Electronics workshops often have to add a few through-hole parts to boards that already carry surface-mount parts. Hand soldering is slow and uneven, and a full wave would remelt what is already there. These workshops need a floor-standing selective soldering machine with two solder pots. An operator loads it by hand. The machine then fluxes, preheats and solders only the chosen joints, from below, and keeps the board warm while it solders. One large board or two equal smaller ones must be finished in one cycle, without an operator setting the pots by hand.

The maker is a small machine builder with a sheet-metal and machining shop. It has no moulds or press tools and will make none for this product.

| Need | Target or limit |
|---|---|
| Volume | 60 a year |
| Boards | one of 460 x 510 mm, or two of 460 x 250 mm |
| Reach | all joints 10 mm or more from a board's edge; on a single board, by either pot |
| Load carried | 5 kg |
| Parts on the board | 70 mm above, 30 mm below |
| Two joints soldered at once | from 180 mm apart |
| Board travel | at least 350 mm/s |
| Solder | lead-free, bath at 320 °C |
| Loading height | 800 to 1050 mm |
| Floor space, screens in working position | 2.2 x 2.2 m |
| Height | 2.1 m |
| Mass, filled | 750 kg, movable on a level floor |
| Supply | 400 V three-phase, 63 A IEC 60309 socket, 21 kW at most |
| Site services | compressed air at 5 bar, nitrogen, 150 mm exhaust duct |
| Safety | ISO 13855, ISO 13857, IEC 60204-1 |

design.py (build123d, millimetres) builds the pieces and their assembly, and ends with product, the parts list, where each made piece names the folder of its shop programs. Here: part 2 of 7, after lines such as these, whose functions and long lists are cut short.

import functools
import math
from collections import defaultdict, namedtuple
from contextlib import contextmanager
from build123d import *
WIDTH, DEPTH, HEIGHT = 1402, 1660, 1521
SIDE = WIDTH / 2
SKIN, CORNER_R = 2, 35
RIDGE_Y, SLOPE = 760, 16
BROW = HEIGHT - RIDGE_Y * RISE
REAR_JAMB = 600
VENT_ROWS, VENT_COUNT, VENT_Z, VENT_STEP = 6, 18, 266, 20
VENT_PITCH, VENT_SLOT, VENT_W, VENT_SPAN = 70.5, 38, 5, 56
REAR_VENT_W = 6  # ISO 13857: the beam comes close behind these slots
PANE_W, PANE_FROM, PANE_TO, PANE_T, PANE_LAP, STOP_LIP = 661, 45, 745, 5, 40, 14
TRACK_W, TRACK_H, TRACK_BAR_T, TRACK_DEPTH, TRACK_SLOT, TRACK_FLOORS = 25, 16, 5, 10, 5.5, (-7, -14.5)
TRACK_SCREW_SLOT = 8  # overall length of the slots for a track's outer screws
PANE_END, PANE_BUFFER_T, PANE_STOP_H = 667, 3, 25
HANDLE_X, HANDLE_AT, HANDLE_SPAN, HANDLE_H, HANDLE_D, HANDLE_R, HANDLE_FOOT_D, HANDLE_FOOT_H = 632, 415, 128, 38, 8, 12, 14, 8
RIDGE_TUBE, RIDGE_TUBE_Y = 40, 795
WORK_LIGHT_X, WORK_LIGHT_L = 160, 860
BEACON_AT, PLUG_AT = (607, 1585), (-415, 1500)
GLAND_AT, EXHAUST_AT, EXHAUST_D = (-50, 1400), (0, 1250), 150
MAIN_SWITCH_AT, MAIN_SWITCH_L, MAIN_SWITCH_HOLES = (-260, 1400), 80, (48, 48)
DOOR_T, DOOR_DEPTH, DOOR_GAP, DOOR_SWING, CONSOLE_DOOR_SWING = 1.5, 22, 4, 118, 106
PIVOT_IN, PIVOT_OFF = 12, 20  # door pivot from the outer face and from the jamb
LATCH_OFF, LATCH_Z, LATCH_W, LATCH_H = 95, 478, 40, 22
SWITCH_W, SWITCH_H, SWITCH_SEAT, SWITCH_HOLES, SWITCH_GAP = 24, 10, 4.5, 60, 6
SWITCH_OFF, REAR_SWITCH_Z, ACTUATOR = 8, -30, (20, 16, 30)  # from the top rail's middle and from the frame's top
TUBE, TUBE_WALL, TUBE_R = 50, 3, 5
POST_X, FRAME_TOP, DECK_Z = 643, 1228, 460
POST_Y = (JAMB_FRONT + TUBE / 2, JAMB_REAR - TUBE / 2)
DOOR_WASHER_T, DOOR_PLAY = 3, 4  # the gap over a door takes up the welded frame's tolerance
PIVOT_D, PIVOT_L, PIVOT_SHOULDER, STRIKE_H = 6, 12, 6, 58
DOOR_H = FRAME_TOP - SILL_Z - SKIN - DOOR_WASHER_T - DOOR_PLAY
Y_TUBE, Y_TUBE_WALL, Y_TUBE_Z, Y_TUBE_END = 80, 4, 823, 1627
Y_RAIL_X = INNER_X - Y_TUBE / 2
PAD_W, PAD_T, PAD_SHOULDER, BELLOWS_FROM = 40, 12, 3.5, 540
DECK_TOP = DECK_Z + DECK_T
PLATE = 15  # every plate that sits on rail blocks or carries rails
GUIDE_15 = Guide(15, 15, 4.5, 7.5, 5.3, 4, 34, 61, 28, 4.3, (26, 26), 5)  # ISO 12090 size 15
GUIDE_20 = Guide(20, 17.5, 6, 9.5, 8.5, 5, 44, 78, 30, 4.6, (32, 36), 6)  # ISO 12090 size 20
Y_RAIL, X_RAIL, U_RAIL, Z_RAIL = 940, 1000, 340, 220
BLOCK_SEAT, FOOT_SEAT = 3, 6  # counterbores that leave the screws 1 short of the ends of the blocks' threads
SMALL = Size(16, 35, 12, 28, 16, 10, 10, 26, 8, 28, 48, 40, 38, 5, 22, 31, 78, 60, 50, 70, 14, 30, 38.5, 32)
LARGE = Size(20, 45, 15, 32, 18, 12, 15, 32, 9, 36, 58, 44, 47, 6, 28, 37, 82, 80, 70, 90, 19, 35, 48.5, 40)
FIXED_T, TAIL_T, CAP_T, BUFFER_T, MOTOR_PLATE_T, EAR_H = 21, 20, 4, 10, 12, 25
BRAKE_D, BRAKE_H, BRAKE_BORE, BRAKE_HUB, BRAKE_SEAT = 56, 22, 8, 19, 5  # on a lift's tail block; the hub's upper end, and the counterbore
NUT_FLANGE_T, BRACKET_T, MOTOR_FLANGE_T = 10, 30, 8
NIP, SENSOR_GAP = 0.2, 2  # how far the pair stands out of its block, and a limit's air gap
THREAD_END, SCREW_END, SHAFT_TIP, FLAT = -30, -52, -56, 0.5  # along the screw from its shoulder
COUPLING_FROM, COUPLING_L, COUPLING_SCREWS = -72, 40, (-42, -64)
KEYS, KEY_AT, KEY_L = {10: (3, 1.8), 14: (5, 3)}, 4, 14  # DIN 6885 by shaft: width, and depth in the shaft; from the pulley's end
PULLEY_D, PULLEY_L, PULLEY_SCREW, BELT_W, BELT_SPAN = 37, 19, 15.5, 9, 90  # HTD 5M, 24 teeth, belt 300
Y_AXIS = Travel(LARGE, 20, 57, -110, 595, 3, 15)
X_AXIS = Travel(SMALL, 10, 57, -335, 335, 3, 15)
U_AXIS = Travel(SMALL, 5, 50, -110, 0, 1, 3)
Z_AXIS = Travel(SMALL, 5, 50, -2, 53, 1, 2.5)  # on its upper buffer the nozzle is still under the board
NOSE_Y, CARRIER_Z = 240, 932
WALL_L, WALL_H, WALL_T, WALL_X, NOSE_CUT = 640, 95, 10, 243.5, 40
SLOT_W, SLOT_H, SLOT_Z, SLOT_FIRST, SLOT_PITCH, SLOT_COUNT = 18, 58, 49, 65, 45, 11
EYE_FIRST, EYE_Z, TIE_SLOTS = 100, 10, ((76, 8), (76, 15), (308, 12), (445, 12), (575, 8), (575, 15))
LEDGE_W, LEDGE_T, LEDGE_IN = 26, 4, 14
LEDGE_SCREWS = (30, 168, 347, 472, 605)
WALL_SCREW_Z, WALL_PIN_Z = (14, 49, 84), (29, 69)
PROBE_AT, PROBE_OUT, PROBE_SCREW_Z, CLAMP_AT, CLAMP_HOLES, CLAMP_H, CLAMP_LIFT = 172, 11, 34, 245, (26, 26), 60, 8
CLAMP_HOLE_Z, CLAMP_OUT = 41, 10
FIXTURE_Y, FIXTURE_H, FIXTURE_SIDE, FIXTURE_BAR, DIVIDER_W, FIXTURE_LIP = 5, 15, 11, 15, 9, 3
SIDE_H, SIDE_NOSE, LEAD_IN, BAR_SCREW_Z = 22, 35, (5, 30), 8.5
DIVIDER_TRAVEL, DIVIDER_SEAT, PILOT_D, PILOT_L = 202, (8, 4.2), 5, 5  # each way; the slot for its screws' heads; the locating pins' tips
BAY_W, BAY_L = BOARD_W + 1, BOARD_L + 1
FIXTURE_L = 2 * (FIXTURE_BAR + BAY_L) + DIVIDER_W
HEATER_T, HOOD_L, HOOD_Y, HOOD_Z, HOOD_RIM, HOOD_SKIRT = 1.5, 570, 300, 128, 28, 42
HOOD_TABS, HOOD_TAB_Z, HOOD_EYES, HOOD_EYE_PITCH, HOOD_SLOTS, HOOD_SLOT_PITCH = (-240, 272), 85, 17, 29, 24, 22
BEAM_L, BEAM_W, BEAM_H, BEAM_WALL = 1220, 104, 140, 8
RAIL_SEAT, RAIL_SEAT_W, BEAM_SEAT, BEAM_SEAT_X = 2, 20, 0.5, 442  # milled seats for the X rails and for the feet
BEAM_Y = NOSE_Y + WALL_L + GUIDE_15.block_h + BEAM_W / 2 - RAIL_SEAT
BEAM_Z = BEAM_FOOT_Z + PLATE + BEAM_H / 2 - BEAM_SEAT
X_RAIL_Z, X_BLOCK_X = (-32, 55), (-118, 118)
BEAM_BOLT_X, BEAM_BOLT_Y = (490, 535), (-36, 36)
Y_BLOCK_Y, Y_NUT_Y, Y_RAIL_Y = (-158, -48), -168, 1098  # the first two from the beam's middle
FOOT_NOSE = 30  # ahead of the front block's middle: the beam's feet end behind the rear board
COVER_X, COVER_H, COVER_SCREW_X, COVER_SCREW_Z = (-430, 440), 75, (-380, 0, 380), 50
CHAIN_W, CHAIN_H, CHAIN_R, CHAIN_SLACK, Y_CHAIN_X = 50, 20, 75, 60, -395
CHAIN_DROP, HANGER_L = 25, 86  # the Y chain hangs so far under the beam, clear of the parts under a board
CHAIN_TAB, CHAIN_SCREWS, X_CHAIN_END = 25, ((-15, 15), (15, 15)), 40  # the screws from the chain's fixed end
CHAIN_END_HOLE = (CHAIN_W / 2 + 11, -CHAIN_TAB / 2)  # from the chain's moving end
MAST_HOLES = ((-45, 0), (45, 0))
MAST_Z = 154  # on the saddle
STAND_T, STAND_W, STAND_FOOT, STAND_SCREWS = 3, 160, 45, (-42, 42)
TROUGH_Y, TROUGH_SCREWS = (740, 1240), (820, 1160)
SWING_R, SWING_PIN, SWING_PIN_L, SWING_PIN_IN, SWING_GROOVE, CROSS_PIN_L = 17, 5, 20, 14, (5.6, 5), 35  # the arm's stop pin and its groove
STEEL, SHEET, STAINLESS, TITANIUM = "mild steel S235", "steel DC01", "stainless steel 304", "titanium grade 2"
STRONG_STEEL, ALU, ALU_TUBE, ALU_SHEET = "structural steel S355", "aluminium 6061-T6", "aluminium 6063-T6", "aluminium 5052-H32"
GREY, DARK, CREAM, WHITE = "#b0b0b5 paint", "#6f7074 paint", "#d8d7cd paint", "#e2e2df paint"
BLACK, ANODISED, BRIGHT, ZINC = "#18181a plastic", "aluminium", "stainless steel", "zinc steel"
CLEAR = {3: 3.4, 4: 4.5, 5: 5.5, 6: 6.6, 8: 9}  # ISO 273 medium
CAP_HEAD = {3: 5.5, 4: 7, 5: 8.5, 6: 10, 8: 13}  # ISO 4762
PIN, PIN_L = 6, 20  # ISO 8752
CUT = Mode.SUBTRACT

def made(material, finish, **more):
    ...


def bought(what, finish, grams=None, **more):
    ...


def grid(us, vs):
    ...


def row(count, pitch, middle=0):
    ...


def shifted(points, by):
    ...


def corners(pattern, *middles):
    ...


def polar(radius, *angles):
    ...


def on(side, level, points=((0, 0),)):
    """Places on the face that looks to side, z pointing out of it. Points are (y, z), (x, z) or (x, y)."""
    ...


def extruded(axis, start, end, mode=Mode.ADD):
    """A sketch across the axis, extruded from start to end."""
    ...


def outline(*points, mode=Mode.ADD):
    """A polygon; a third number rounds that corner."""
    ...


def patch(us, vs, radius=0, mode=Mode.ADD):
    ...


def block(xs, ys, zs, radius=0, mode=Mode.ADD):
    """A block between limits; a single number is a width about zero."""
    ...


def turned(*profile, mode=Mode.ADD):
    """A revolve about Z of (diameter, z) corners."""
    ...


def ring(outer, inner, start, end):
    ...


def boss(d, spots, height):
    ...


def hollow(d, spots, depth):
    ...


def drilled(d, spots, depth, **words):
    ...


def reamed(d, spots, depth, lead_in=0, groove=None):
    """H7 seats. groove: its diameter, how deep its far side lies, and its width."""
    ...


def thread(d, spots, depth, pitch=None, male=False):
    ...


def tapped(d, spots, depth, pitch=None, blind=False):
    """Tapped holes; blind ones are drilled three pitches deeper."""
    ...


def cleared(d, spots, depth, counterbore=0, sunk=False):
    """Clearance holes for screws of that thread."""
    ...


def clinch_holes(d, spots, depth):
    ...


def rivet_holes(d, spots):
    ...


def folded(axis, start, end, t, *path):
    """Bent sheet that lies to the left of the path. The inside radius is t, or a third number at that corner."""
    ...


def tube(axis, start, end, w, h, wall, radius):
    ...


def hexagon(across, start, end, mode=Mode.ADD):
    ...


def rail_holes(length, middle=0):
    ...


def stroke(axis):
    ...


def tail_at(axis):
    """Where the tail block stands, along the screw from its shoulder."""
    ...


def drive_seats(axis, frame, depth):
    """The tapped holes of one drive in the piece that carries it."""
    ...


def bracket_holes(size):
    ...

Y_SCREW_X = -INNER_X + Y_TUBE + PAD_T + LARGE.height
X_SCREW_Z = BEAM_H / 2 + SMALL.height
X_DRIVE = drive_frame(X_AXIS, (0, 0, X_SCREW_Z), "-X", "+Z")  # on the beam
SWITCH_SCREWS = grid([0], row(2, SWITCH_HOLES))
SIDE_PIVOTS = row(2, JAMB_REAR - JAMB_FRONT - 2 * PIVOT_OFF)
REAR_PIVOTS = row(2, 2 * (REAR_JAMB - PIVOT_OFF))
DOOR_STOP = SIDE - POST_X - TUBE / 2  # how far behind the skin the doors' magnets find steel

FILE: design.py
@made(SHEET, GREY)
def make_rear_header():
    with BuildPart() as p:
        folded("X", 0.5 - REAR_JAMB, REAR_JAMB - 0.5, SKIN, (-DOOR_STOP, -TUBE - 10), (-DOOR_STOP, 0), (0, 0), (0, HEIGHT - SKIN - FRAME_TOP))
        clinch_holes(5, on("-Z", 0, grid(REAR_PIVOTS, [-PIVOT_IN])), SKIN)
        clinch_holes(4, on("+Y", -DOOR_STOP, grid(row(2, SWITCH_HOLES), [REAR_SWITCH_Z])), SKIN)
        main_switch = shifted([MAIN_SWITCH_AT], (0, -FRAME_TOP))
        drilled(12, on("+Y", 0, main_switch), SKIN)
        cleared(4, on("+Y", 0, corners(MAIN_SWITCH_HOLES, *main_switch)), SKIN)
        drilled(32.5, on("+Y", 0, [(GLAND_AT[0], GLAND_AT[1] - FRAME_TOP)]), SKIN)
    return p.part


@made(STEEL, GREY)
def make_header_stay():
    """Ties an end of the header's lower edge to the gable's flange, and so to the top rail. Its origin is over the rear post."""
    back = DEPTH - POST_Y[1] - 6
    with BuildPart() as p, extruded("Z", -STAND_T / 2, STAND_T / 2):
        outline((-160, back, 3), (-160, back - 25, 3), (-18, -75, 3), (32, -75, 3), (32, 20, 3), (-24, 20, 3), (-78, back, 3))
    return p.part


SLOPE_AT = Pos(0, -RIDGE_Y, BROW - HEIGHT) * Rot(SLOPE, 0, 0)  # the sloping face, from the ridge
RIDGE_AT = Pos(0, RIDGE_Y, HEIGHT)


@made(SHEET, GREY)
def make_roof():
    back = DEPTH - RIDGE_Y
    with BuildSketch() as front_corners:
        patch((-WIDTH, WIDTH), (-10, CORNER_R + 5))
        patch((-SIDE, SIDE), (0, 4 * CORNER_R), CORNER_R, CUT)
        patch((-PANE_W, PANE_W), (PANE_FROM, PANE_TO), 2)
    with BuildPart() as p:
        folded("X", -SIDE, SIDE, SKIN, (back, 0), (0, 0), (-RIDGE_Y, BROW - HEIGHT))
        extrude(SLOPE_AT * front_corners.sketch, amount=2 * SKIN, both=True, mode=CUT)
        fillet(p.edges().filter_by(Axis.Z).group_by(Axis.Y)[-1], CORNER_R)
        for (x, y), d in ((BEACON_AT, 12.5), (EXHAUST_AT, EXHAUST_D + 5.1)):
            drilled(d, on("+Z", 0, [(x, y - RIDGE_Y)]), SKIN)
    return p.part


TRACK_SCREWS = grid(row(5, 300), [-5])  # from the middle of a track
PANE_MID, PANE_SWITCH_X = (PANE_FROM + PANE_TO) / 2, PANE_W - STOP_LIP + SWITCH_W / 2


@made(STEEL, DARK)
def make_track_bar():
    with BuildPart() as p:
        block(2 * PANE_END, TRACK_W, (-TRACK_BAR_T, 0))
        tapped(4, on("-Z", -TRACK_BAR_T, TRACK_SCREWS), TRACK_BAR_T)
    return p.part


@bought("double track for 5 mm sliding glass, aluminium, felt lined, cut and drilled to size", "#202022 aluminium", material=ALU_TUBE)
def make_pane_track():
    """The round hole in its middle locates it; the other screws go through slots along its length."""
    with BuildPart() as p:
        with extruded("X", -PANE_END, PANE_END):
            patch((-TRACK_W / 2, TRACK_W / 2), (-TRACK_H, 0))
            for z in TRACK_FLOORS:
                patch((TRACK_W / 2 - TRACK_DEPTH, TRACK_W / 2), (z, z + TRACK_SLOT), mode=CUT)
        cleared(4, on("-Z", -TRACK_H, [(x, y) for x, y in TRACK_SCREWS if x == 0]), TRACK_H)
        with extruded("Z", -TRACK_H, 0, CUT), Locations(*[(x, y) for x, y in TRACK_SCREWS if x != 0]):
            SlotOverall(TRACK_SCREW_SLOT, CLEAR[4])
    return p.part


@made(SHEET, DARK)
def make_pane_stop():
    """Closes the gap under the roof where a pane ends, and carries its switch."""
    back, reach = PANE_END + PANE_BUFFER_T + SKIN, PANE_MID - PANE_FROM - 1
    with BuildPart() as p:
        folded("Y", -reach, reach, SKIN, (PANE_W - STOP_LIP, -PANE_STOP_H), (back, -PANE_STOP_H), (back, 0))
        clinch_holes(4, on("-Z", -PANE_STOP_H, shifted(SWITCH_SCREWS, (PANE_SWITCH_X, 0))), SKIN)
    return p.part


@bought("self-adhesive rubber strip 15 x 3", "black rubber", material="rubber EPDM")
def make_pane_buffer():
    with BuildPart() as p:
        block((0, PANE_BUFFER_T), PANE_TO - PANE_FROM - 10, (-15, 0))
    return p.part


LIGHT_HOLES = grid(row(2, WORK_LIGHT_L + 20), [0])


@made(STEEL, GREY)
def make_ridge_tube():
    with BuildPart() as p:
        tube("X", 20 - SIDE, SIDE - 20, RIDGE_TUBE, RIDGE_TUBE, TUBE_WALL, TUBE_R)
        rivet_holes(4, on("-Z", -RIDGE_TUBE / 2, shifted(LIGHT_HOLES, (WORK_LIGHT_X, 0))))
    return p.part


@made(SHEET, GREY)
def make_exhaust_collar():
    with BuildPart() as p:
        ring(EXHAUST_D + 5, EXHAUST_D + 1, -60, 6)  # socket for a DN 150 duct
    return p.part


@bought("LED work light 24 V 12 W with clips", "#f2f2f2 plastic", 320)
def make_work_light():
    with BuildPart() as p:
        block(WORK_LIGHT_L + 40, 20, (-3, 0))
        boss(26, on("+X", -WORK_LIGHT_L / 2, [(0, -15)]), WORK_LIGHT_L)
        cleared(4, on("+Z", 0, LIGHT_HOLES), 3)
    return p.part


@bought("coded magnetic guard switch for one or two leaves, 2 NC 24 V, 8 mm assured range", "#c8322d plastic", 60)
def make_door_switch():
    with BuildPart() as p:
        block(SWITCH_W, SWITCH_HOLES + 16, (0, SWITCH_H), 3)
        cleared(4, on("+Z", SWITCH_H, SWITCH_SCREWS), SWITCH_H, counterbore=SWITCH_SEAT)
    return p.part


@bought("coded actuator for the guard switch, for bonding", BLACK, 20, material="PA6-GF30")
def make_switch_actuator():
    with BuildPart() as p:
        block(*ACTUATOR[:2], (0, ACTUATOR[2]), 2)
    return p.part


@bought("main switch, four poles, 400 V 40 A, for panel mounting", "#55585e plastic", 380)
def make_main_switch():
    with BuildPart() as p:
        block(70, 70, (-MAIN_SWITCH_L, 0), 3)
        tapped(4, on("+Z", 0, corners(MAIN_SWITCH_HOLES)), 10)
        drilled(8.2, on("+Z", 0), 20)
    return p.part


@bought("lockable handle for the main switch, 64 x 64", "#dc3a3a plastic", 60)
def make_switch_handle():
    with BuildPart() as p:
        block(64, 64, (0, 4), 5)
        boss(44, on("+Z", 4), 10)
        block(12, 52, (14, 30), 4)
        boss(8, on("-Z", 0), 16)
        cleared(4, on("+Z", 4, corners(MAIN_SWITCH_HOLES)), 4)
    return p.part


PANE_L, PANE_SPAN = PANE_END + PANE_LAP / 2, PANE_TO - PANE_FROM + 2 * TRACK_DEPTH - 2
PANE_AT = (PANE_END - PANE_L / 2, PANE_FROM - TRACK_DEPTH + PANE_SPAN / 2)  # it leans in the lower track
PANE_TRAVEL = HANDLE_X - HANDLE_FOOT_D / 2 - PANE_LAP / 2
HANDLE_HOLES = grid([HANDLE_X - PANE_AT[0]], row(2, HANDLE_SPAN, HANDLE_AT - PANE_AT[1]))


@bought("toughened glass 5 mm, grey tinted, cut and drilled to size, edges polished", "#465052 clear", material="glass")
def make_pane():
    with BuildPart() as p:
        block(PANE_L, PANE_SPAN, PANE_T, 3)
        drilled(5, on("+Z", PANE_T / 2, HANDLE_HOLES), PANE_T)
    return p.part


@bought("nylon spacer 4.3 x 14 x 8", "#c9cacc plastic", material="PA6")
def make_handle_foot():
    with BuildPart() as p:
        ring(HANDLE_FOOT_D, 4.3, 0, HANDLE_FOOT_H)
    return p.part


GLASS_WASHER_T = 0.8


@bought("NYLON M4", "white plastic")
def make_glass_washer():
    with BuildPart() as p:
        ring(9, 4.3, 0, GLASS_WASHER_T)
    return p.part


@made(STAINLESS, "chrome")
def make_handle():
    with BuildPart() as p:
        with BuildLine(Plane.YZ) as path:
            FilletPolyline((-HANDLE_SPAN / 2, 0), (-HANDLE_SPAN / 2, HANDLE_H), (HANDLE_SPAN / 2, HANDLE_H), (HANDLE_SPAN / 2, 0), radius=HANDLE_R)
        with BuildSketch(), Locations((0, -HANDLE_SPAN / 2)):
            Circle(HANDLE_D / 2)
        sweep(path=path.line)
        tapped(4, on("-Z", 0, grid([0], row(2, HANDLE_SPAN))), 10)
    return p.part


def door(span, vented):
    """A pan about its pivot: the outside looks to +X, and it reaches along +Y to the split, span away."""
    near, far, bend = DOOR_GAP - PIVOT_OFF, span - DOOR_GAP / 2, 2 * DOOR_T + 0.5
    back, top = PIVOT_IN - DOOR_DEPTH, DOOR_H / 2
    with BuildPart() as p:
        folded("Z", bend - top, top - bend, DOOR_T, (back, near), (PIVOT_IN, near), (PIVOT_IN, far), (back, far))
        folded("Y", near + bend, far - bend, DOOR_T, (back, -top), (PIVOT_IN, -top), (PIVOT_IN, top), (back, top))
        clinch_holes(5, on("+Z", top) + on("-Z", -top), DOOR_T)  # the lower one takes a nut, the upper one the hood's pin
        with extruded("X", PIVOT_IN - DOOR_T, PIVOT_IN, CUT):
            with Locations(*grid([span - LATCH_OFF], (-LATCH_Z, LATCH_Z))):
                Rectangle(LATCH_W, LATCH_H)
            if vented:
                with Locations(*grid(row(3, VENT_PITCH, 230), row(5, VENT_STEP, -430) + row(5, VENT_STEP, 430))):
                    SlotOverall(VENT_SPAN, REAR_VENT_W)
    return p.part


@made(SHEET, CREAM)
def make_side_door():
    return door(SIDE_PIVOTS[1], False)


@made(SHEET, CREAM)
def make_rear_door():
    return door(REAR_PIVOTS[1], True)


@bought("snap-in flush pull with magnetic catch, 40 N", "#e6e6e6 plastic", 25, material="ABS")
def make_door_latch():
    with BuildPart() as p:
        block((0, 3), LATCH_W + 8, LATCH_H + 8)
        block((-DOOR_STOP, 0), LATCH_W - 0.4, LATCH_H - 0.4)
        for side in (-1, 1):
            edge = side * (LATCH_W / 2 - 0.2)
            with extruded("Z", -5, 5):
                outline((-DOOR_T, edge), (-DOOR_T, edge + side * 0.6), (-DOOR_T - 4, edge))
        block((-16, 3), LATCH_W - 4, LATCH_H - 6, mode=CUT)
    return p.part


@bought("threaded pivot pin 6 x 12, M5 x 4, hexagon socket", BRIGHT, 3)
def make_pivot_pin():
    with BuildPart() as p:
        turned((0, -4), (5, -4), (5, 0), (PIVOT_D, 0), (PIVOT_D, PIVOT_L - 1.5), (PIVOT_D - 1.5, PIVOT_L), (0, PIVOT_L))
        hexagon(3, PIVOT_L - 3, PIVOT_L, CUT)
        thread(5, on("+Z", 0), 4, male=True)
    return p.part


@bought("shoulder screw 6 x 6, M5, stainless", BRIGHT, 5)
def make_pivot_screw():
    with BuildPart() as p:
        turned((0, -8), (5, -8), (5, 0), (PIVOT_D, 0), (PIVOT_D, PIVOT_SHOULDER), (10, PIVOT_SHOULDER), (10, PIVOT_SHOULDER + 4.5), (0, PIVOT_SHOULDER + 4.5))
        hexagon(3, PIVOT_SHOULDER + 2, PIVOT_SHOULDER + 4.5, CUT)
        thread(5, on("+Z", 0), 8, male=True)
    return p.part


@bought("nylon washer 6.4 x 14 x 3", "white plastic", material="PA6")
def make_door_washer():
    with BuildPart() as p:
        ring(14, PIVOT_D + 0.4, 0, DOOR_WASHER_T)
    return p.part


BEACON = "signal lamp on stalk, three colours, 24 V 3 W"


@bought(BEACON, "chrome", 180)
def make_beacon_stalk():
    with BuildPart() as p:
        turned((0, -16), (12, -16), (12, 0), (32, 0), (32, 30), (22, 35), (13, 35), (13, 78), (22, 82), (44, 112), (46, 127), (0, 127))
        thread(12, on("+Z", 0), 16, male=True)
        drilled(7, on("-Z", -16), 40)
    return p.part


@bought(BEACON, "#ececf0 plastic", 40)
def make_beacon_lens():
    with BuildPart() as p:
        turned((0, 127), (47, 127), (47, 192, 7), (0, 192))
    return p.part


PLUG = "plug IEC 60309, 63 A, 3P+N+E, 400 V, IP67"
PLUG_WAIST, PLUG_TAIL, PLUG_END = (50, 108), (25, 265), 292  # the two flats that it lies on: from its axis, from its mouth
PLUG_LEAN = math.degrees(math.atan2(PLUG_WAIST[0] - PLUG_TAIL[0], PLUG_TAIL[1] - PLUG_WAIST[1]))
PLUG_LAID = Rot(0, 90 + PLUG_LEAN, 0) * Pos(-PLUG_WAIST[0], 0, -PLUG_WAIST[1])


@bought(PLUG, "#c8202c plastic", 200)
def make_plug_shroud():
    with BuildPart() as p:
        turned((0, 48), (64, 48), (64, 0), (72, 0), (72, 56), (0, 56))
        boss(8, on("-Z", 48, polar(19, 0, 72, 144, 216, 288)), 40)
    return p.part


@bought(PLUG, "#8d9db3 plastic", 90)
def make_plug_ring():
    with BuildPart() as p:
        turned((0, 56), (104, 56, 3), (104, 88, 2), (0, 88))
    return p.part


@bought(PLUG, "#ededea plastic", 550)
def make_plug_body():
    with BuildPart() as p:
        turned((0, 88), (98, 88), (105, 102), (103, 112), (88, 120), (56, 252), (53, 265), (36, 270), (36, PLUG_END), (0, PLUG_END))
        with Locations(PLUG_LAID.inverse()):
            Box(600, 200, 20, align=(Align.CENTER, Align.CENTER, Align.MAX), mode=CUT)
    return p.part


# ================================================================ rails and screw drives
def rail(g, length):
    with BuildPart() as p:
        with extruded("Y", -length / 2, length / 2):
            patch((-g.w / 2, g.w / 2), (0, g.h))
            for side in (-1, 1):
                outline((side * g.w / 2, g.h - 8), (side * (g.w / 2 - 2), g.h - 6), (side * g.w / 2, g.h - 4), mode=CUT)
        spots = on("+Z", g.h, grid([0], rail_holes(length)))
        drilled(g.hole, spots, g.h)
        drilled(g.sink, spots, g.sink_depth)
    return p.part


def rail_block(g):
    half = g.w / 2 + 0.05
    with BuildPart() as p:
        with extruded("Y", -g.block_l / 2, g.block_l / 2):
            patch((-g.block_w / 2, g.block_w / 2), (g.gap, g.block_h))
            flank = [(half, 0), (half, g.h - 7.95), (half - 1.95, g.h - 6), (half, g.h - 4.05), (half, g.h + 0.05)]
            outline(*flank, *[(-x, z) for x, z in flank[::-1]], mode=CUT)
        tapped(g.screw, on("+Z", g.block_h, corners(g.pattern)), g.thread)
    return p.part


Y_GUIDE, X_GUIDE = "linear guide HGR20 x 940 with two HGH20CA blocks", "linear guide HGR15 x 1000 with two HGH15CA blocks, position of rail holes within 0.3"
U_GUIDE, Z_GUIDE = "linear guide HGR15 x 340 with two HGH15CA blocks", "linear guide HGR15 x 220 with two HGH15CA blocks"


@bought(Y_GUIDE, "steel", 2080)
def make_y_rail():
    return rail(GUIDE_20, Y_RAIL)


@bought(Y_GUIDE, "steel", 300)
def make_y_block():
    return rail_block(GUIDE_20)


@bought(X_GUIDE, "steel", 1450)
def make_x_rail():
    return rail(GUIDE_15, X_RAIL)


@bought(X_GUIDE, "steel", 180)
def make_x_block():
    return rail_block(GUIDE_15)


@bought(U_GUIDE, "steel", 490)
def make_u_rail():
    return rail(GUIDE_15, U_RAIL)


@bought(U_GUIDE, "steel", 180)
def make_u_block():
    return rail_block(GUIDE_15)


@bought(Z_GUIDE, "steel", 320)
def make_z_rail():
    return rail(GUIDE_15, Z_RAIL)


@bought(Z_GUIDE, "steel", 180)
def make_z_block():
    return rail_block(GUIDE_15)


TAIL_BEARING_AT, FLOAT = 6, 0.5  # behind the tail block's face; its outer ring floats so far each way
CIRCLIP_T, GROOVE_W, GROOVE_D = 1.2, 1.3, {26: 27.2, 32: 33.7}  # DIN 472


def circlip_at(size):
    return TAIL_BEARING_AT + size.tail_w + FLOAT


def key_block(shaft, start, mode=Mode.ADD):
    """A parallel key, or its seat, on the -X side of a shaft."""
    width, depth = KEYS[shaft]
    block((depth - width - shaft / 2, depth - shaft / 2), width, (start, start + KEY_L), mode=mode)


def ball_screw(axis):
    s, tail = axis.size, tail_at(axis) + TAIL_BEARING_AT
    tip = [(0, tail + s.tail_w + 1.5)]
    if axis is Z_AXIS:  # a longer end carries the brake's hub
        top = tail_at(axis) + TAIL_T + BRAKE_HUB
        tip = [(BRAKE_BORE, tail + s.tail_w + 1.5), (BRAKE_BORE, top), (0, top)]
    with BuildPart() as p:
        turned((0, SCREW_END), (s.end - 1, SCREW_END), (s.end, SCREW_END + 0.5), (s.end, THREAD_END), (s.journal, THREAD_END), (s.journal, 0),
               (s.d, 0), (s.d, tail - 1), (s.tail + 4, tail), (s.tail, tail), (s.tail, tail + s.tail_w + 1), (s.tail - 1, tail + s.tail_w + 1.5), *tip)
        block((s.end / 2 - FLAT, s.end), s.end, (SCREW_END, THREAD_END - 2), mode=CUT)
        if axis is Z_AXIS:
            key_block(s.end, SCREW_END + KEY_AT, CUT)
        thread(s.journal, on("+Z", -s.pair), -THREAD_END - s.pair, 1, male=True)
    return p.part


def nut_holes(size):
    return polar(size.circle / 2, 45, 135, 225, 315)


def ball_nut(axis):
    s = axis.size
    with BuildPart() as p:
        with extruded("Z", 0, NUT_FLANGE_T):
            Circle(s.flange / 2)
            Rectangle(s.flange + 1, s.flats, mode=Mode.INTERSECT)
        boss(s.nut - 0.02, on("+Z", 0), axis.nut_l)
        drilled(s.d + 0.1, on("-Z", 0), axis.nut_l)
        cleared(s.bolt, on("-Z", 0, nut_holes(s)), NUT_FLANGE_T)
    return p.part


Y_SCREW, X_SCREW = "ball screw 2020, C5, travel 735, ends machined, with nut", "ball screw 1610, C5, travel 700, ends machined, with nut"
U_SCREW, Z_SCREW = "ball screw 1605, C5, travel 116, ends machined, with nut", "ball screw 1605, C5, travel 60, ends machined, with nut"


@bought(Y_SCREW, "steel", 2150)
def make_y_ball_screw():
    return ball_screw(Y_AXIS)


@bought(Y_SCREW, "steel", 380)
def make_y_ball_nut():
    return ball_nut(Y_AXIS)


@bought(X_SCREW, "steel", 1200)
def make_x_ball_screw():
    return ball_screw(X_AXIS)


@bought(X_SCREW, "steel", 220)
def make_x_ball_nut():
    return ball_nut(X_AXIS)


@bought(U_SCREW, "steel", 320)
def make_u_ball_screw():
    return ball_screw(U_AXIS)


@bought(U_SCREW, "steel", 190)
def make_u_ball_nut():
    return ball_nut(U_AXIS)


@bought(Z_SCREW, "steel", 250)
def make_z_ball_screw():
    return ball_screw(Z_AXIS)


@bought(Z_SCREW, "steel", 190)
def make_z_ball_nut():
    return ball_nut(Z_AXIS)


SCREW_BRAKE = "spring-applied brake 24 V 8 W, 0.5 Nm, 56 x 22, with hub for an 8 mm shaft"


@bought(SCREW_BRAKE, "blackened steel", 322)
def make_screw_brake():
    """Holds a lift's screw even when the belt is broken. Its friction plates are not drawn."""
    with BuildPart() as p:
        turned((20, 0), (BRAKE_D, 0), (BRAKE_D, BRAKE_H), (14, BRAKE_H), (14, 3), (20, 3))
        cleared(4, on("+Z", BRAKE_H, cap_holes(SMALL)), BRAKE_H, counterbore=BRAKE_SEAT)
    return p.part


@bought(SCREW_BRAKE, "steel", 8)
def make_brake_hub():
    with BuildPart() as p:
        ring(12, BRAKE_BORE, 4, BRAKE_HUB)
    return p.part


def bearing_ring(outer, inner, width):
    with BuildPart() as p:
        ring(outer, inner, 0, width)
    return p.part


@bought("angular-contact bearing pair 7001 DB, 12 x 28 x 16, sealed", "steel", 14)
def make_small_pair_inner():
    return bearing_ring(17.5, SMALL.journal, SMALL.pair)


@bought("angular-contact bearing pair 7001 DB, 12 x 28 x 16, sealed", "steel", 30)
def make_small_pair_outer():
    return bearing_ring(SMALL.seat, 18.1, SMALL.pair)


@bought("angular-contact bearing pair 7002 DB, 15 x 32 x 18, sealed", "steel", 20)
def make_large_pair_inner():
    return bearing_ring(20.4, LARGE.journal, LARGE.pair)


@bought("angular-contact bearing pair 7002 DB, 15 x 32 x 18, sealed", "steel", 42)
def make_large_pair_outer():
    return bearing_ring(LARGE.seat, 21, LARGE.pair)


@bought("BEARING 6000", "steel")
def make_small_tail_inner():
    return bearing_ring(15.1, SMALL.tail, SMALL.tail_w)


@bought("BEARING 6000", "steel")
def make_small_tail_outer():
    return bearing_ring(SMALL.tail_seat, 15.7, SMALL.tail_w)


@bought("BEARING 6002", "steel")
def make_large_tail_inner():
    return bearing_ring(20.4, LARGE.tail, LARGE.tail_w)


@bought("BEARING 6002", "steel")
def make_large_tail_outer():
    return bearing_ring(LARGE.tail_seat, 21, LARGE.tail_w)


def lock_nut(s):
    length = -THREAD_END - s.pair
    with BuildPart() as p:
        turned((0, 0), (s.journal + 5, 0), (s.journal + 5, 2), (s.journal + 9, 2), (s.journal + 9, length), (0, length))
        for side in (-1, 1):
            block((side * (s.journal / 2 + 3.5), side * s.journal), 2 * s.journal, (length - 6, length), mode=CUT)
        tapped(s.journal, on("+Z", length), length, 1)
    return p.part


@bought("bearing lock nut RN12, M12 x 1", "blackened steel", 20)
def make_small_lock_nut():
    return lock_nut(SMALL)


@bought("bearing lock nut RN15, M15 x 1", "blackened steel", 25)
def make_large_lock_nut():
    return lock_nut(LARGE)


def pedestal(s, half, ears, thickness, hole=CLEAR[6]):
    """The common outline of blocks and motor plates: a body round the screw, and two ears on the mounting face."""
    foot, ear, tip = -s.height, EAR_H - s.height, ears + 7.5
    with extruded("Z", 0, thickness):
        outline((foot, -tip), (ear, -tip), (ear, -half, 3.5), (half, -half, 3), (half, half, 3), (ear, half, 3.5), (ear, tip), (foot, tip))
    drilled(hole, on("+X", ear, grid((-ears, ears), [thickness / 2])), EAR_H)


def cap_holes(size):
    return corners((2 * size.half - 12, 2 * size.half - 12))


def fixed_block(s):
    """The pair stands a little out of its seat, so that the cap clamps its outer rings."""
    t = FIXED_T - NIP
    with BuildPart() as p:
        pedestal(s, s.half, s.ears, t)
        drilled(s.seat - 4, on("+Z", t), t)
        reamed(s.seat, on("+Z", t), s.pair - NIP, 0.5)
        cleared(4, on("+Z", t, cap_holes(s)), t)
    return p.part


def tail_block(s):
    with BuildPart() as p:
        pedestal(s, s.half, s.ears, TAIL_T)
        drilled(s.d + 6, on("+Z", TAIL_T), TAIL_T)
        reamed(s.tail_seat, on("+Z", TAIL_T), TAIL_T - TAIL_BEARING_AT + FLOAT, 0.5, groove=(GROOVE_D[s.tail_seat], TAIL_T - circlip_at(s), GROOVE_W))
        if s is SMALL:
            tapped(4, on("+Z", TAIL_T, cap_holes(s)), 10, blind=True)  # for the brake, on the lifts
    return p.part


def circlip(s):
    with BuildPart() as p:
        ring(GROOVE_D[s.tail_seat], s.tail_seat - 4.5, 0, CIRCLIP_T)
        block((0, s.tail_seat), 5, (0, CIRCLIP_T), mode=CUT)
    return p.part


@bought("circlip DIN 472 26 x 1.2", "blackened steel", material="spring steel", flexible=True)
def make_small_circlip():
    return circlip(SMALL)


@bought("circlip DIN 472 32 x 1.2", "blackened steel", material="spring steel", flexible=True)
def make_large_circlip():
    return circlip(LARGE)


def bearing_cap(s):
    with BuildPart() as p:
        block(2 * s.half, 2 * s.half, (0, CAP_T), 3)
        drilled(s.d + 5, on("+Z", CAP_T), CAP_T)
        tapped(4, on("+Z", CAP_T, cap_holes(s)), CAP_T)
    return p.part


def motor_holes(size):
    return polar(size.motor_circle / 2, 45, 135, 225, 315)


def motor_plate(s):
    """Wide holes in its ears let it shift, to line up a coupling or to tension a belt."""
    with BuildPart() as p:
        pedestal(s, s.frame / 2, s.motor_ears, MOTOR_PLATE_T, 7.5)
        reamed(s.pilot, on("-Z", 0), MOTOR_PLATE_T, 0.5)  # for the servo's pilot
        tapped(s.bolt, on("-Z", 0, motor_holes(s)), MOTOR_PLATE_T)
    return p.part


def nut_bracket(s):
    with BuildPart() as p:
        with extruded("Z", 0, BRACKET_T):
            outline((-s.reach, -s.half), (s.half, -s.half, 4), (s.half, s.half, 4), (-s.reach, s.half))
        reamed(s.nut, on("-Z", 0), BRACKET_T, 0.5)
        tapped(s.bolt, on("-Z", 0, nut_holes(s)), 14, blind=True)
        tapped(6, on("-X", -s.reach, grid(bracket_holes(s), [BRACKET_T / 2])), 18, blind=True)
    return p.part


@made(ALU, ANODISED)
def make_small_fixed_block():
    return fixed_block(SMALL)


@made(ALU, ANODISED)
def make_large_fixed_block():
    return fixed_block(LARGE)


@made(ALU, ANODISED)
def make_small_tail_block():
    return tail_block(SMALL)


@made(ALU, ANODISED)
def make_large_tail_block():
    return tail_block(LARGE)


@made(STEEL, ZINC)
def make_small_bearing_cap():
    return bearing_cap(SMALL)


@made(STEEL, ZINC)
def make_large_bearing_cap():
    return bearing_cap(LARGE)


@made(ALU, ANODISED)
def make_small_motor_plate():
    return motor_plate(SMALL)


@made(ALU, ANODISED)
def make_large_motor_plate():
    return motor_plate(LARGE)


@made(ALU, ANODISED)
def make_small_nut_bracket():
    return nut_bracket(SMALL)


@made(ALU, ANODISED)
def make_large_nut_bracket():
    return nut_bracket(LARGE)


@bought("rubber ring buffer 27 x 17 x 10, self-adhesive", "black rubber", material="rubber NBR")
def make_small_buffer():
    return bearing_ring(SMALL.nut - 1, SMALL.d + 1, BUFFER_T)

@bought("rubber ring buffer 35 x 21 x 10, self-adhesive", "black rubber", material="rubber NBR")
def make_large_buffer():
    return bearing_ring(LARGE.nut - 1, LARGE.d + 1, BUFFER_T)


def hub_screws(s):
    """Across the slits of a coupling's hubs: the screw's end, then the motor's."""
    return on("+Y", 4.5, grid([s.coupling / 2 - 4.5], COUPLING_SCREWS))


def coupling(s):
    middle, d = (SCREW_END + SHAFT_TIP) / 2, s.bolt - 1
    with BuildPart() as p:
        turned((s.shaft + 0.02, COUPLING_FROM), (s.coupling, COUPLING_FROM), (s.coupling, middle - 3), (s.coupling - 6, middle - 3), (s.coupling - 6, middle + 3),
               (s.coupling, middle + 3), (s.coupling, COUPLING_FROM + COUPLING_L), (s.end + 0.02, COUPLING_FROM + COUPLING_L), (s.end + 0.02, middle), (s.shaft + 0.02, middle))
        block((0, s.coupling), 1, (COUPLING_FROM, COUPLING_FROM + COUPLING_L), mode=CUT)
        hollow(CAP_HEAD[d] + 0.5, lifted(hub_screws(s), 20), 20)
        cleared(d, hub_screws(s), 4)
        tapped(d, lifted(hub_screws(s), -5), 15)
    return p.part


@bought("disc coupling 32 x 40 with clamping hubs, bores 10 and 14, 4 Nm, 8 peak", ANODISED, 70)
def make_small_coupling():
    return coupling(SMALL)


@bought("disc coupling 40 x 40 with clamping hubs, bores 12 and 19, 8 Nm, 16 peak", ANODISED, 110)
def make_large_coupling():
    return coupling(LARGE)


def pulley(bore, flange):
    width, depth = KEYS[bore]
    with BuildPart() as p:
        ring(PULLEY_D, bore + 0.02, 0, BELT_W + 3)
        ring(30, bore + 0.02, 0, PULLEY_L)
        if flange:
            for z in (0, BELT_W + 2):
                ring(flange, 30, z, z + 1)
        block((depth - width - bore / 2 - 0.2, 0), width + 0.02, (0, PULLEY_L), mode=CUT)
        tapped(4, on("+X", 15, [(0, PULLEY_SCREW)]), 12)
    return p.part


@bought("parallel key DIN 6885 B 3 x 3 x 14", "steel", material="steel C45")
def make_screw_key():
    with BuildPart() as p:
        key_block(SMALL.end, KEY_AT)
    return p.part


@bought("parallel key DIN 6885 B 5 x 5 x 14", "steel", material="steel C45")
def make_motor_key():
    with BuildPart() as p:
        key_block(SMALL.shaft, KEY_AT)
    return p.part


@bought("toothed pulley HTD 5M, 24 teeth, no flanges, bore 10 with keyway", ANODISED, 45)
def make_screw_pulley():
    return pulley(SMALL.end, 0)


@bought("toothed pulley HTD 5M, 24 teeth, flanged, bore 14 with keyway", ANODISED, 40)
def make_motor_pulley():
    return pulley(SMALL.shaft, 42)


@bought("toothed belt HTD 300-5M-9", "black rubber", 12, material="rubber CR")
def make_lift_belt():
    with BuildPart() as p, extruded("Z", 0, BELT_W), Locations((0, BELT_SPAN / 2)):
        SlotCenterToCenter(BELT_SPAN, PULLEY_D + 4, rotation=90)
        SlotCenterToCenter(BELT_SPAN, PULLEY_D, rotation=90, mode=CUT)
    return p.part


ROTOR_L, SOCKET_H, MOTOR_SOCKETS = 45, 13, (42, 12)  # power and encoder, from the motor's tail


def servo_case(s, length):
    """Flange, stator housing and encoder cap, with the power and encoder sockets."""
    notch = s.motor_circle / math.sqrt(8) - 6
    with BuildPart() as p:
        block(s.frame, s.frame, (-MOTOR_FLANGE_T, 0), 3)
        boss(s.pilot - 0.02, on("+Z", 0), 3)
        with extruded("Z", -length, -MOTOR_FLANGE_T):
            RectangleRounded(s.frame, 2 * notch, 2)
            RectangleRounded(2 * notch, s.frame, 2)
        for z in MOTOR_SOCKETS:
            block((s.frame / 2, s.frame / 2 + SOCKET_H), 20, (z - length - 9, z - length + 9), 2)
        cleared(s.bolt, on("+Z", 0, motor_holes(s)), MOTOR_FLANGE_T)
        drilled(s.shaft + 0.1, on("+Z", 3), 20)
        drilled(s.frame / 2 + 1, on("+Z", -14.9), ROTOR_L + 0.2)
    return p.part


def servo_rotor(s, keyed=False):
    with BuildPart() as p:
        turned((0, -15 - ROTOR_L), (s.frame / 2, -15 - ROTOR_L), (s.frame / 2, -15), (s.shaft, -15), (s.shaft, s.shaft_l - 0.5), (s.shaft - 1, s.shaft_l), (0, s.shaft_l))
        block((s.shaft / 2 - FLAT, s.shaft), s.shaft, (6, s.shaft_l), mode=CUT)
        if keyed:
            key_block(s.shaft, s.shaft_l + 2 - KEY_AT - KEY_L, CUT)
    return p.part


Y_MOTOR, X_MOTOR = "AC servo motor 750 W 220 V, 2.39 Nm, 3000 rpm, 17-bit encoder", "AC servo motor 400 W 220 V, 1.27 Nm, 3000 rpm, 17-bit encoder"
U_MOTOR, Z_MOTOR = "AC servo motor 200 W 220 V, 0.64 Nm, 3000 rpm, 17-bit encoder", "AC servo motor 400 W 220 V, 1.27 Nm, 3000 rpm, 17-bit encoder, 24 V brake"
MOTOR_L = {"Y": 112, "X": 110, "U": 88, "Z": 146}


@bought(Y_MOTOR, BLACK, 1900)
def make_y_motor():
    return servo_case(LARGE, MOTOR_L["Y"])


@bought(Y_MOTOR, "steel", 500)
def make_y_rotor():
    return servo_rotor(LARGE)


@bought(X_MOTOR, BLACK, 1000)
def make_x_motor():
    return servo_case(SMALL, MOTOR_L["X"])


@bought(X_MOTOR, "steel", 280)
def make_x_rotor():
    return servo_rotor(SMALL)


@bought(U_MOTOR, BLACK, 680)
def make_u_motor():
    return servo_case(SMALL, MOTOR_L["U"])


@bought(U_MOTOR, "steel", 200)
def make_u_rotor():
    return servo_rotor(SMALL)


@bought(Z_MOTOR, BLACK, 1400)
def make_z_motor():
    return servo_case(SMALL, MOTOR_L["Z"])


@bought(Z_MOTOR, "steel", 300)
def make_z_rotor():
    return servo_rotor(SMALL, keyed=True)


SENSOR_H = 30


@bought("inductive limit sensor, side sensing, 24 V, 3 mm range on all metals", "#2b2b2e plastic", 12)
def make_limit_sensor():
    with BuildPart() as p:
        block(16, 12, (0, SENSOR_H), 1)
        cleared(3, on("+Z", SENSOR_H), SENSOR_H)
    return p.part


def bellows(length):
    """Cloth pleats over rail and pad, with a stiffened wall at each end; z = 0 at the rail's seat."""
    folds, cloth = round(length / 24), 1
    pleats = [(cloth + k * (length - 2 * cloth) / (2 * folds), 23 if k % 2 else 29) for k in range(2 * folds + 1)]
    with BuildPart() as p:
        with extruded("X", -28, 28):
            outline((0, -PAD_T), (0, 29), *pleats, (length, 29), (length, -PAD_T))
        with extruded("X", cloth - 28, 28 - cloth, CUT):
            outline((cloth, -PAD_T), *shifted(pleats, (0, -cloth)), (length - cloth, -PAD_T))
        block(GUIDE_20.w + 4, (0, length), (0, 20), mode=CUT)
        block(PAD_W + 10, (0, length), (-PAD_T, PAD_SHOULDER + 1), mode=CUT)
    return p.part


BELLOWS_FRONT = (BELLOWS_FROM, BEAM_Y + Y_BLOCK_Y[0] - GUIDE_20.block_l / 2)
BELLOWS_REAR = (BEAM_Y + Y_BLOCK_Y[1] + GUIDE_20.block_l / 2, Y_TUBE_END - 5)


@bought("pleated rail bellows for size 20, 90 to 840 long, self-adhesive at both ends", "#141414 fabric", 160, material="fabric")
def make_front_bellows():
    return bellows(BELLOWS_FRONT[1] - BELLOWS_FRONT[0])


@bought("pleated rail bellows for size 20, 60 to 800 long, self-adhesive at both ends", "#141414 fabric", 160, material="fabric")
def make_rear_bellows():
    return bellows(BELLOWS_REAR[1] - BELLOWS_REAR[0])


# ================================================================ beam
BEAM_BOLTS = grid(BEAM_BOLT_X, BEAM_BOLT_Y)
BEAM_PINS = grid([sum(BEAM_BOLT_X) / 2], BEAM_BOLT_Y)  # keep the beam square on its feet in a hard stop
CHAIN_END_SCREWS = grid(row(2, 2 * CHAIN_END_HOLE[0]), CHAIN_END_HOLE[1:])
FOOT_NUT_HOLES = grid([-Y_SCREW_X + x for x in bracket_holes(LARGE)], [Y_NUT_Y])
FOOT_BLOCK_HOLES = corners(GUIDE_20.pattern, *grid([Y_RAIL_X], Y_BLOCK_Y))


def beam_foot(hand):
    """Joins the beam to one pair of Y blocks; the left one also carries the Y nut. Its origin is over the rail."""
    def at(points):
        return on("+Z", PLATE, [(hand * (x - Y_RAIL_X), y) for x, y in points])
    with BuildPart() as p:
        block((hand * (445 - Y_RAIL_X), hand * 28), (Y_BLOCK_Y[0] - FOOT_NOSE, BEAM_W / 2), (0, PLATE), 6)
        cleared(GUIDE_20.screw, at(FOOT_BLOCK_HOLES), PLATE, counterbore=FOOT_SEAT)
        tapped(6, at(BEAM_BOLTS), PLATE)
        drilled(PIN, at(BEAM_PINS), PLATE)
        if hand < 0:
            cleared(6, at(FOOT_NUT_HOLES), PLATE)
    return p.part


@made(ALU, ANODISED)
def make_left_beam_foot():
    return beam_foot(-1)


@made(ALU, ANODISED)
def make_right_beam_foot():
    return beam_foot(1)


@made(ALU_TUBE, ANODISED)
def make_x_beam():
    with BuildPart() as p:
        tube("X", -BEAM_L / 2, BEAM_L / 2, BEAM_W, BEAM_H, BEAM_WALL, 2)
        for z in X_RAIL_Z:  # each rail lies on the lower shoulder of its seat
            block(BEAM_L, (-BEAM_W / 2, RAIL_SEAT - BEAM_W / 2), (z - GUIDE_15.w / 2, z - GUIDE_15.w / 2 + RAIL_SEAT_W), mode=CUT)
        for hand in (-1, 1):
            block((hand * BEAM_SEAT_X, hand * BEAM_L / 2), BEAM_W, (-BEAM_H / 2, BEAM_SEAT - BEAM_H / 2), mode=CUT)
        tapped(GUIDE_15.screw, on("-Y", RAIL_SEAT - BEAM_W / 2, grid(rail_holes(X_RAIL), X_RAIL_Z)), BEAM_WALL - RAIL_SEAT)
        drive_seats(X_AXIS, X_DRIVE, BEAM_WALL)
        bolts, pins = [[(hand * x, y) for hand in (-1, 1) for x, y in points] for points in (BEAM_BOLTS, BEAM_PINS)]
        cleared(6, on("-Z", BEAM_SEAT - BEAM_H / 2, bolts), BEAM_WALL - BEAM_SEAT)
        drilled(PIN, on("-Z", BEAM_SEAT - BEAM_H / 2, pins), BEAM_WALL - BEAM_SEAT)
        drilled(11, on("+Z", BEAM_H / 2, bolts + pins), BEAM_WALL)  # lets in the screws and pins, their key and punch
        tapped(4, on("-Z", -BEAM_H / 2, shifted(CHAIN_END_SCREWS, (Y_CHAIN_X, 0))), BEAM_WALL)
        tapped(5, on("+Y", BEAM_W / 2, grid(COVER_SCREW_X, [COVER_SCREW_Z])), BEAM_WALL)
    return p.part


X_CHAIN_SCREWS = [(X_CHAIN_END + v, u) for u, v in CHAIN_SCREWS]


@made(STAINLESS, BRIGHT)
def make_screw_cover():
    """Keeps flux off the X screw and carries the X chain."""
    back = BEAM_W / 2 + SKIN
    with BuildPart() as p:
        folded("X", *COVER_X, SKIN, (back, COVER_SCREW_Z - BEAM_H / 2 - 12), (back, COVER_H), (8 - BEAM_W / 2, COVER_H), (8 - BEAM_W / 2, COVER_H - 12))
        cleared(5, on("+Y", back, grid(COVER_SCREW_X, [COVER_SCREW_Z - BEAM_H / 2])), SKIN)
        clinch_holes(4, on("+Z", COVER_H, X_CHAIN_SCREWS), SKIN)
    return p.part


def chain(lower, upper):
    """A drag chain with its loop about the origin and its runs along +Y."""
    outer, inner = CHAIN_R + CHAIN_H / 2, CHAIN_R - CHAIN_H / 2
    with BuildPart() as p:
        with extruded("X", -CHAIN_W / 2, CHAIN_W / 2):
            Circle(outer)
            Circle(inner, mode=CUT)
            patch((0, outer), (-outer, outer), mode=CUT)
            patch((0, lower), (-outer, -inner))
            patch((0, upper), (inner, outer))
        with extruded("X", 3 - CHAIN_W / 2, CHAIN_W / 2 - 3, CUT):
            Circle(outer - 2)
            Circle(inner + 2, mode=CUT)
            patch((0, outer), (-outer, outer), mode=CUT)
            patch((0, lower), (2 - outer, -inner - 2))
            patch((0, upper), (inner + 2, outer - 2))
        with extruded("Z", -outer, outer, CUT), Locations(*grid([0], range(20, int(min(lower, upper)) - 20, 25))):
            Rectangle(CHAIN_W - 12, 12)
        block(CHAIN_W, (lower, lower + CHAIN_TAB), (-outer, 2 - outer))
        cleared(4, on("+Z", 2 - outer, shifted(CHAIN_SCREWS, (0, lower))), 2)
    return p.part


def chain_runs(axis):
    """The lower and the upper run as drawn; the fixed end lies at the middle of the travel."""
    straight, offset = stroke(axis) / 2 + CHAIN_SLACK, (axis.high + axis.low) / 2
    return (straight + offset) / 2, (straight - offset) / 2


def chain_end(hole):
    """One of the two angles that hold the last link to the beam or the mast; its top is z = 0, and the link lies toward -X."""
    with BuildPart() as p:
        with extruded("Y", -CHAIN_TAB / 2, CHAIN_TAB / 2):
            outline((0, 0), (0, -CHAIN_H), (3, -CHAIN_H), (3, -6), (18, -6), (18, 0))
        hole(4, on("+Z", 0, [(CHAIN_END_HOLE[0] - CHAIN_W / 2, 0)]), 6)
    return p.part


Y_CHAIN, X_CHAIN = "drag chain 20 x 50, R75, for 735 travel, with end brackets", "drag chain 20 x 50, R75, for 700 travel, with end brackets"


@bought(Y_CHAIN, BLACK, 420, material="PA6")
def make_y_chain():
    return chain(*chain_runs(Y_AXIS))


@bought(Y_CHAIN, ZINC, 15)
def make_y_chain_end():
    return chain_end(cleared)


@bought(X_CHAIN, BLACK, 400, material="PA6")
def make_x_chain():
    return chain(*chain_runs(X_AXIS))


@bought(X_CHAIN, ZINC, 15)
def make_x_chain_end():
    return chain_end(tapped)


@made(ALU, ANODISED)
def make_chain_hanger():
    """Lies between the beam and the angles at the Y chain's moving end."""
    with BuildPart() as p:
        block(HANGER_L, CHAIN_TAB, (-CHAIN_DROP, 0))
        cleared(4, on("+Z", 0, [(x, 0) for x, _ in CHAIN_END_SCREWS]), CHAIN_DROP)
    return p.part


CHAIN_TOP = 2 * CHAIN_R + CHAIN_H
TROUGH_Z = BEAM_Z - BEAM_H / 2 - CHAIN_DROP - CHAIN_TOP
Y_LOOP = BEAM_Y - chain_runs(Y_AXIS)[1]
Y_CHAIN_SCREWS = shifted(CHAIN_SCREWS, (0, Y_LOOP + chain_runs(Y_AXIS)[0] - TROUGH_Y[0]))


@made(SHEET, ZINC)
def make_chain_trough():
    half, top = CHAIN_W / 2 + 10, TROUGH_Z - DECK_TOP
    with BuildPart() as p:
        folded("Y", 0, TROUGH_Y[1] - TROUGH_Y[0], SKIN, (-half, 0), (half, 0), (half, top), (-half, top))
        with extruded("X", 0, half, CUT), Locations(*grid(row(2, 250, (TROUGH_Y[1] - TROUGH_Y[0]) / 2), [top / 2])):
            RectangleRounded(190, top - 110, 20)
        cleared(6, on("+Z", SKIN, [(0, y - TROUGH_Y[0]) for y in TROUGH_SCREWS]), SKIN)
        clinch_holes(4, on("+Z", top, Y_CHAIN_SCREWS), SKIN)
    return p.part


# ================================================================ carrier; lengths along a wall count from its rear end
SADDLE_Z = CARRIER_Z + LEDGE_T
SADDLE_BLOCK_HOLES = corners(GUIDE_15.pattern, *grid(X_BLOCK_X, [BEAM_Z + z - SADDLE_Z for z in X_RAIL_Z]))
SADDLE_NUT_HOLES = grid([0], [BEAM_Z + X_SCREW_Z + z - SADDLE_Z for z in bracket_holes(SMALL)])
WALL_PINS = grid([-PLATE / 2], WALL_PIN_Z)
MAST_SCREWS = [(x, z + MAST_Z) for x, z in MAST_HOLES]


@made(ALU, ANODISED)
def make_saddle():
    shoulder, top = 132, SADDLE_NUT_HOLES[1][1] + 10
    with BuildPart() as p:
        with extruded("Y", -PLATE, 0):
            outline((-WALL_X, 0), (WALL_X, 0), (WALL_X, shoulder), (110, shoulder, 12), (60, top, 8), (-60, top, 8), (-110, shoulder, 12), (-WALL_X, shoulder))
        cleared(4, on("-Y", -PLATE, SADDLE_BLOCK_HOLES), PLATE, counterbore=BLOCK_SEAT)
        cleared(6, on("-Y", -PLATE, SADDLE_NUT_HOLES), PLATE)
        tapped(5, on("-Y", -PLATE, MAST_SCREWS), PLATE)
        for side, x in (("-X", -WALL_X), ("+X", WALL_X)):
            tapped(6, on(side, x, grid([-PLATE / 2], WALL_SCREW_Z)), 18, blind=True)
            drilled(PIN, on(side, x, WALL_PINS), PIN_L - WALL_T + 3, blind=True)
    return p.part


MAST_TOP = BEAM_Z + BEAM_H / 2 + COVER_H + CHAIN_TOP - SADDLE_Z - MAST_Z
MAST_REACH = BEAM_Y - NOSE_Y - WALL_L + PLATE  # to the middle of the chain
MAST_CHAIN_SCREWS = [(X_CHAIN_END + v, MAST_REACH + u) for u, v in CHAIN_END_SCREWS]


@made(STAINLESS, BRIGHT)
def make_chain_mast():
    reach = MAST_REACH + CHAIN_END_HOLE[0] + 8
    with BuildPart() as p:
        folded("X", -55, 55, SKIN, (0, -12), (0, MAST_TOP), (reach, MAST_TOP))
        with extruded("Y", -SKIN, 0, CUT):
            patch((-20, 20), (-30, 40), 8)
        cleared(5, on("-Y", -SKIN, MAST_HOLES), SKIN)
        cleared(4, on("-Z", MAST_TOP, MAST_CHAIN_SCREWS), SKIN)
    return p.part


CLAMP_SCREWS = corners(CLAMP_HOLES, (-CLAMP_AT, CLAMP_HOLE_Z))
HOOD_SCREW_Y = [HOOD_Y + y - WALL_L for y in HOOD_TABS]
STOP_PIN_AT = (FIXTURE_Y + FIXTURE_L + SIDE_NOSE + 0.5 + PIN / 2 - WALL_L, 7)  # brings the fixture under its locating pins


@made(ALU, "#9a9a9c aluminium")
def make_carrier_wall():
    half = WALL_T / 2
    with BuildPart() as p:
        with extruded("X", -half, half):
            outline((0, 0), (0, WALL_H), (NOSE_CUT - WALL_L, WALL_H), (-WALL_L, WALL_H - NOSE_CUT), (-WALL_L, 0))
            with Locations(*[(-SLOT_FIRST - k * SLOT_PITCH, SLOT_Z) for k in range(SLOT_COUNT)]):
                SlotOverall(SLOT_H, SLOT_W, rotation=90, mode=CUT)
            with Locations(*[(-y, z) for y, z in TIE_SLOTS]):
                SlotOverall(18, 4.5, mode=CUT)
        drilled(8, on("+X", half, [(-EYE_FIRST - k * SLOT_PITCH, EYE_Z) for k in range(SLOT_COUNT)]), WALL_T)
        drilled(PIN, on("+X", half, [STOP_PIN_AT, *WALL_PINS]), WALL_T)
        cleared(6, on("+X", half, grid([-PLATE / 2], WALL_SCREW_Z)), WALL_T)
        spare = corners(CLAMP_HOLES, (-CLAMP_AT - SLOT_PITCH, CLAMP_HOLE_Z))
        tapped(4, on("+X", half, CLAMP_SCREWS + spare + [(-PROBE_AT, PROBE_SCREW_Z)] + grid(HOOD_SCREW_Y, [HOOD_TAB_Z])), WALL_T)
        tapped(4, on("-Z", 0, [(0, -y) for y in LEDGE_SCREWS]), 10, blind=True)
    return p.part


LEDGE_HOLES = [(0, -y) for y in LEDGE_SCREWS]


def ledge(hand):
    inner = -hand * (WALL_T / 2 + LEDGE_IN)
    with BuildPart() as p:
        block((inner, inner + hand * LEDGE_W), (-WALL_L, -PLATE - 1), (-LEDGE_T, 0))
        cleared(4, on("-Z", -LEDGE_T, LEDGE_HOLES), LEDGE_T, sunk=True)
    return p.part


@made(STAINLESS, BRIGHT)
def make_left_ledge():
    return ledge(-1)


@made(STAINLESS, BRIGHT)
def make_right_ledge():
    return ledge(1)


def spring_pin(d, length):
    with BuildPart() as p:
        turned((0.6 * d, 0), (d - 1, 0), (d, 1.2), (d, length - 1.2), (d - 1, length), (0.6 * d, length))
        block((0, d), 0.4, (0, length), mode=CUT)
    return p.part


@bought("slotted spring pin ISO 8752 6 x 20, 6.4 before it is driven", "blackened steel", material="spring steel")
def make_spring_pin():
    return spring_pin(PIN, PIN_L)


@bought("slotted spring pin ISO 8752 6 x 35, 6.4 before it is driven", "blackened steel", material="spring steel")
def make_cross_pin():
    return spring_pin(PIN, CROSS_PIN_L)


@bought("slotted spring pin ISO 8752 5 x 20, 5.4 before it is driven", "blackened steel", material="spring steel")
def make_swing_pin():
    return spring_pin(SWING_PIN, SWING_PIN_L)


@made("phenolic laminate", "#55555a plastic")
def make_probe_block():
    """Insulates the wave probe from the carrier."""
    with BuildPart() as p:
        with extruded("Y", -6, 6):
            outline((0, 2), (0, 47), (-6, 47), (-6, 18, 2), (-17, 18), (-17, 2))
        cleared(4, on("-X", -6, [(0, PROBE_SCREW_Z)]), 6)
        drilled(CLEAR[4], on("-Z", 2, [(-PROBE_OUT, 0)]), 3)
        tapped(4, on("+Z", 18, [(-PROBE_OUT, 0)]), 13)
    return p.part


@made(TITANIUM, BRIGHT)
def make_probe_pin():
    with BuildPart() as p:
        turned((0, -14), (0.6, -14), (6, -7), (6, 0), (4, 0), (4, 19.5), (3, 20), (0, 20))
        thread(4, on("+Z", 20), 18.5, male=True)
    return p.part


CLAMP = "compact air cylinder, double acting, bore 16, stroke 10, non-rotating, pulls 60 N at 4 bar"
FINGER_T, FINGER_Z = 5, CLAMP_H + 3
FINGER_REACH = WALL_X + WALL_T + CLAMP_OUT - (BAY_W + FIXTURE_SIDE) / 2


@bought(CLAMP, ANODISED, 110)
def make_clamp_cylinder():
    with BuildPart() as p:
        block((0, 2 * CLAMP_OUT), 44, (1, CLAMP_H + 1), 2)
        boss(9, on("+X", 2 * CLAMP_OUT, grid((-13, 13), [13])), 12)
        cleared(4, on("+X", 2 * CLAMP_OUT, corners(CLAMP_HOLES, (0, CLAMP_HOLE_Z))), 2 * CLAMP_OUT)
        drilled(8.1, on("+Z", CLAMP_H + 1, [(CLAMP_OUT, 0)]), 30)
        with extruded("Z", 24, 30 + CLAMP_LIFT + 2, CUT):
            patch((CLAMP_OUT - 7.55, CLAMP_OUT + 7.55), (-7.55, 7.55), 5)
    return p.part


@bought(CLAMP, "chrome", 15)
def make_clamp_rod():
    with BuildPart() as p:
        block((CLAMP_OUT - 7.5, CLAMP_OUT + 7.5), 15, (26, 32), 5)
        boss(8, on("+Z", 32, [(CLAMP_OUT, 0)]), FINGER_Z - 32)
        tapped(4, on("+Z", FINGER_Z, [(CLAMP_OUT, 0)]), 10)
    return p.part


@made(STAINLESS, BRIGHT)
def make_clamp_finger():
    """Reaches through a slot of the wall and carries the locating pin."""
    with BuildPart() as p:
        block((-FINGER_REACH - 6, 7), 11, (0, FINGER_T), 2)
        cleared(4, on("+Z", FINGER_T, grid((-FINGER_REACH, 0), [0])), FINGER_T)
    return p.part


@made(STAINLESS, BRIGHT)
def make_locating_pin():
    """Its cone draws the fixture to its place, and its shoulder presses it onto the ledge."""
    top = FINGER_Z - SIDE_H
    with BuildPart() as p:
        turned((0, -PILOT_L), (0.8, -PILOT_L), (PILOT_D - 0.1, -2), (PILOT_D - 0.1, 0), (8, 0), (8, top), (0, top))
        tapped(4, on("+Z", top), 10, blind=True)
    return p.part


FIXTURE_SCREWS = [((FIXTURE_L - FIXTURE_BAR) / 2, BAR_SCREW_Z)]
FRONT_BAR_SCREWS = grid(row(2, BAY_W + FIXTURE_SIDE), [BAR_SCREW_Z])
PILOT_Y = WALL_L - CLAMP_AT - FIXTURE_Y - FIXTURE_L / 2
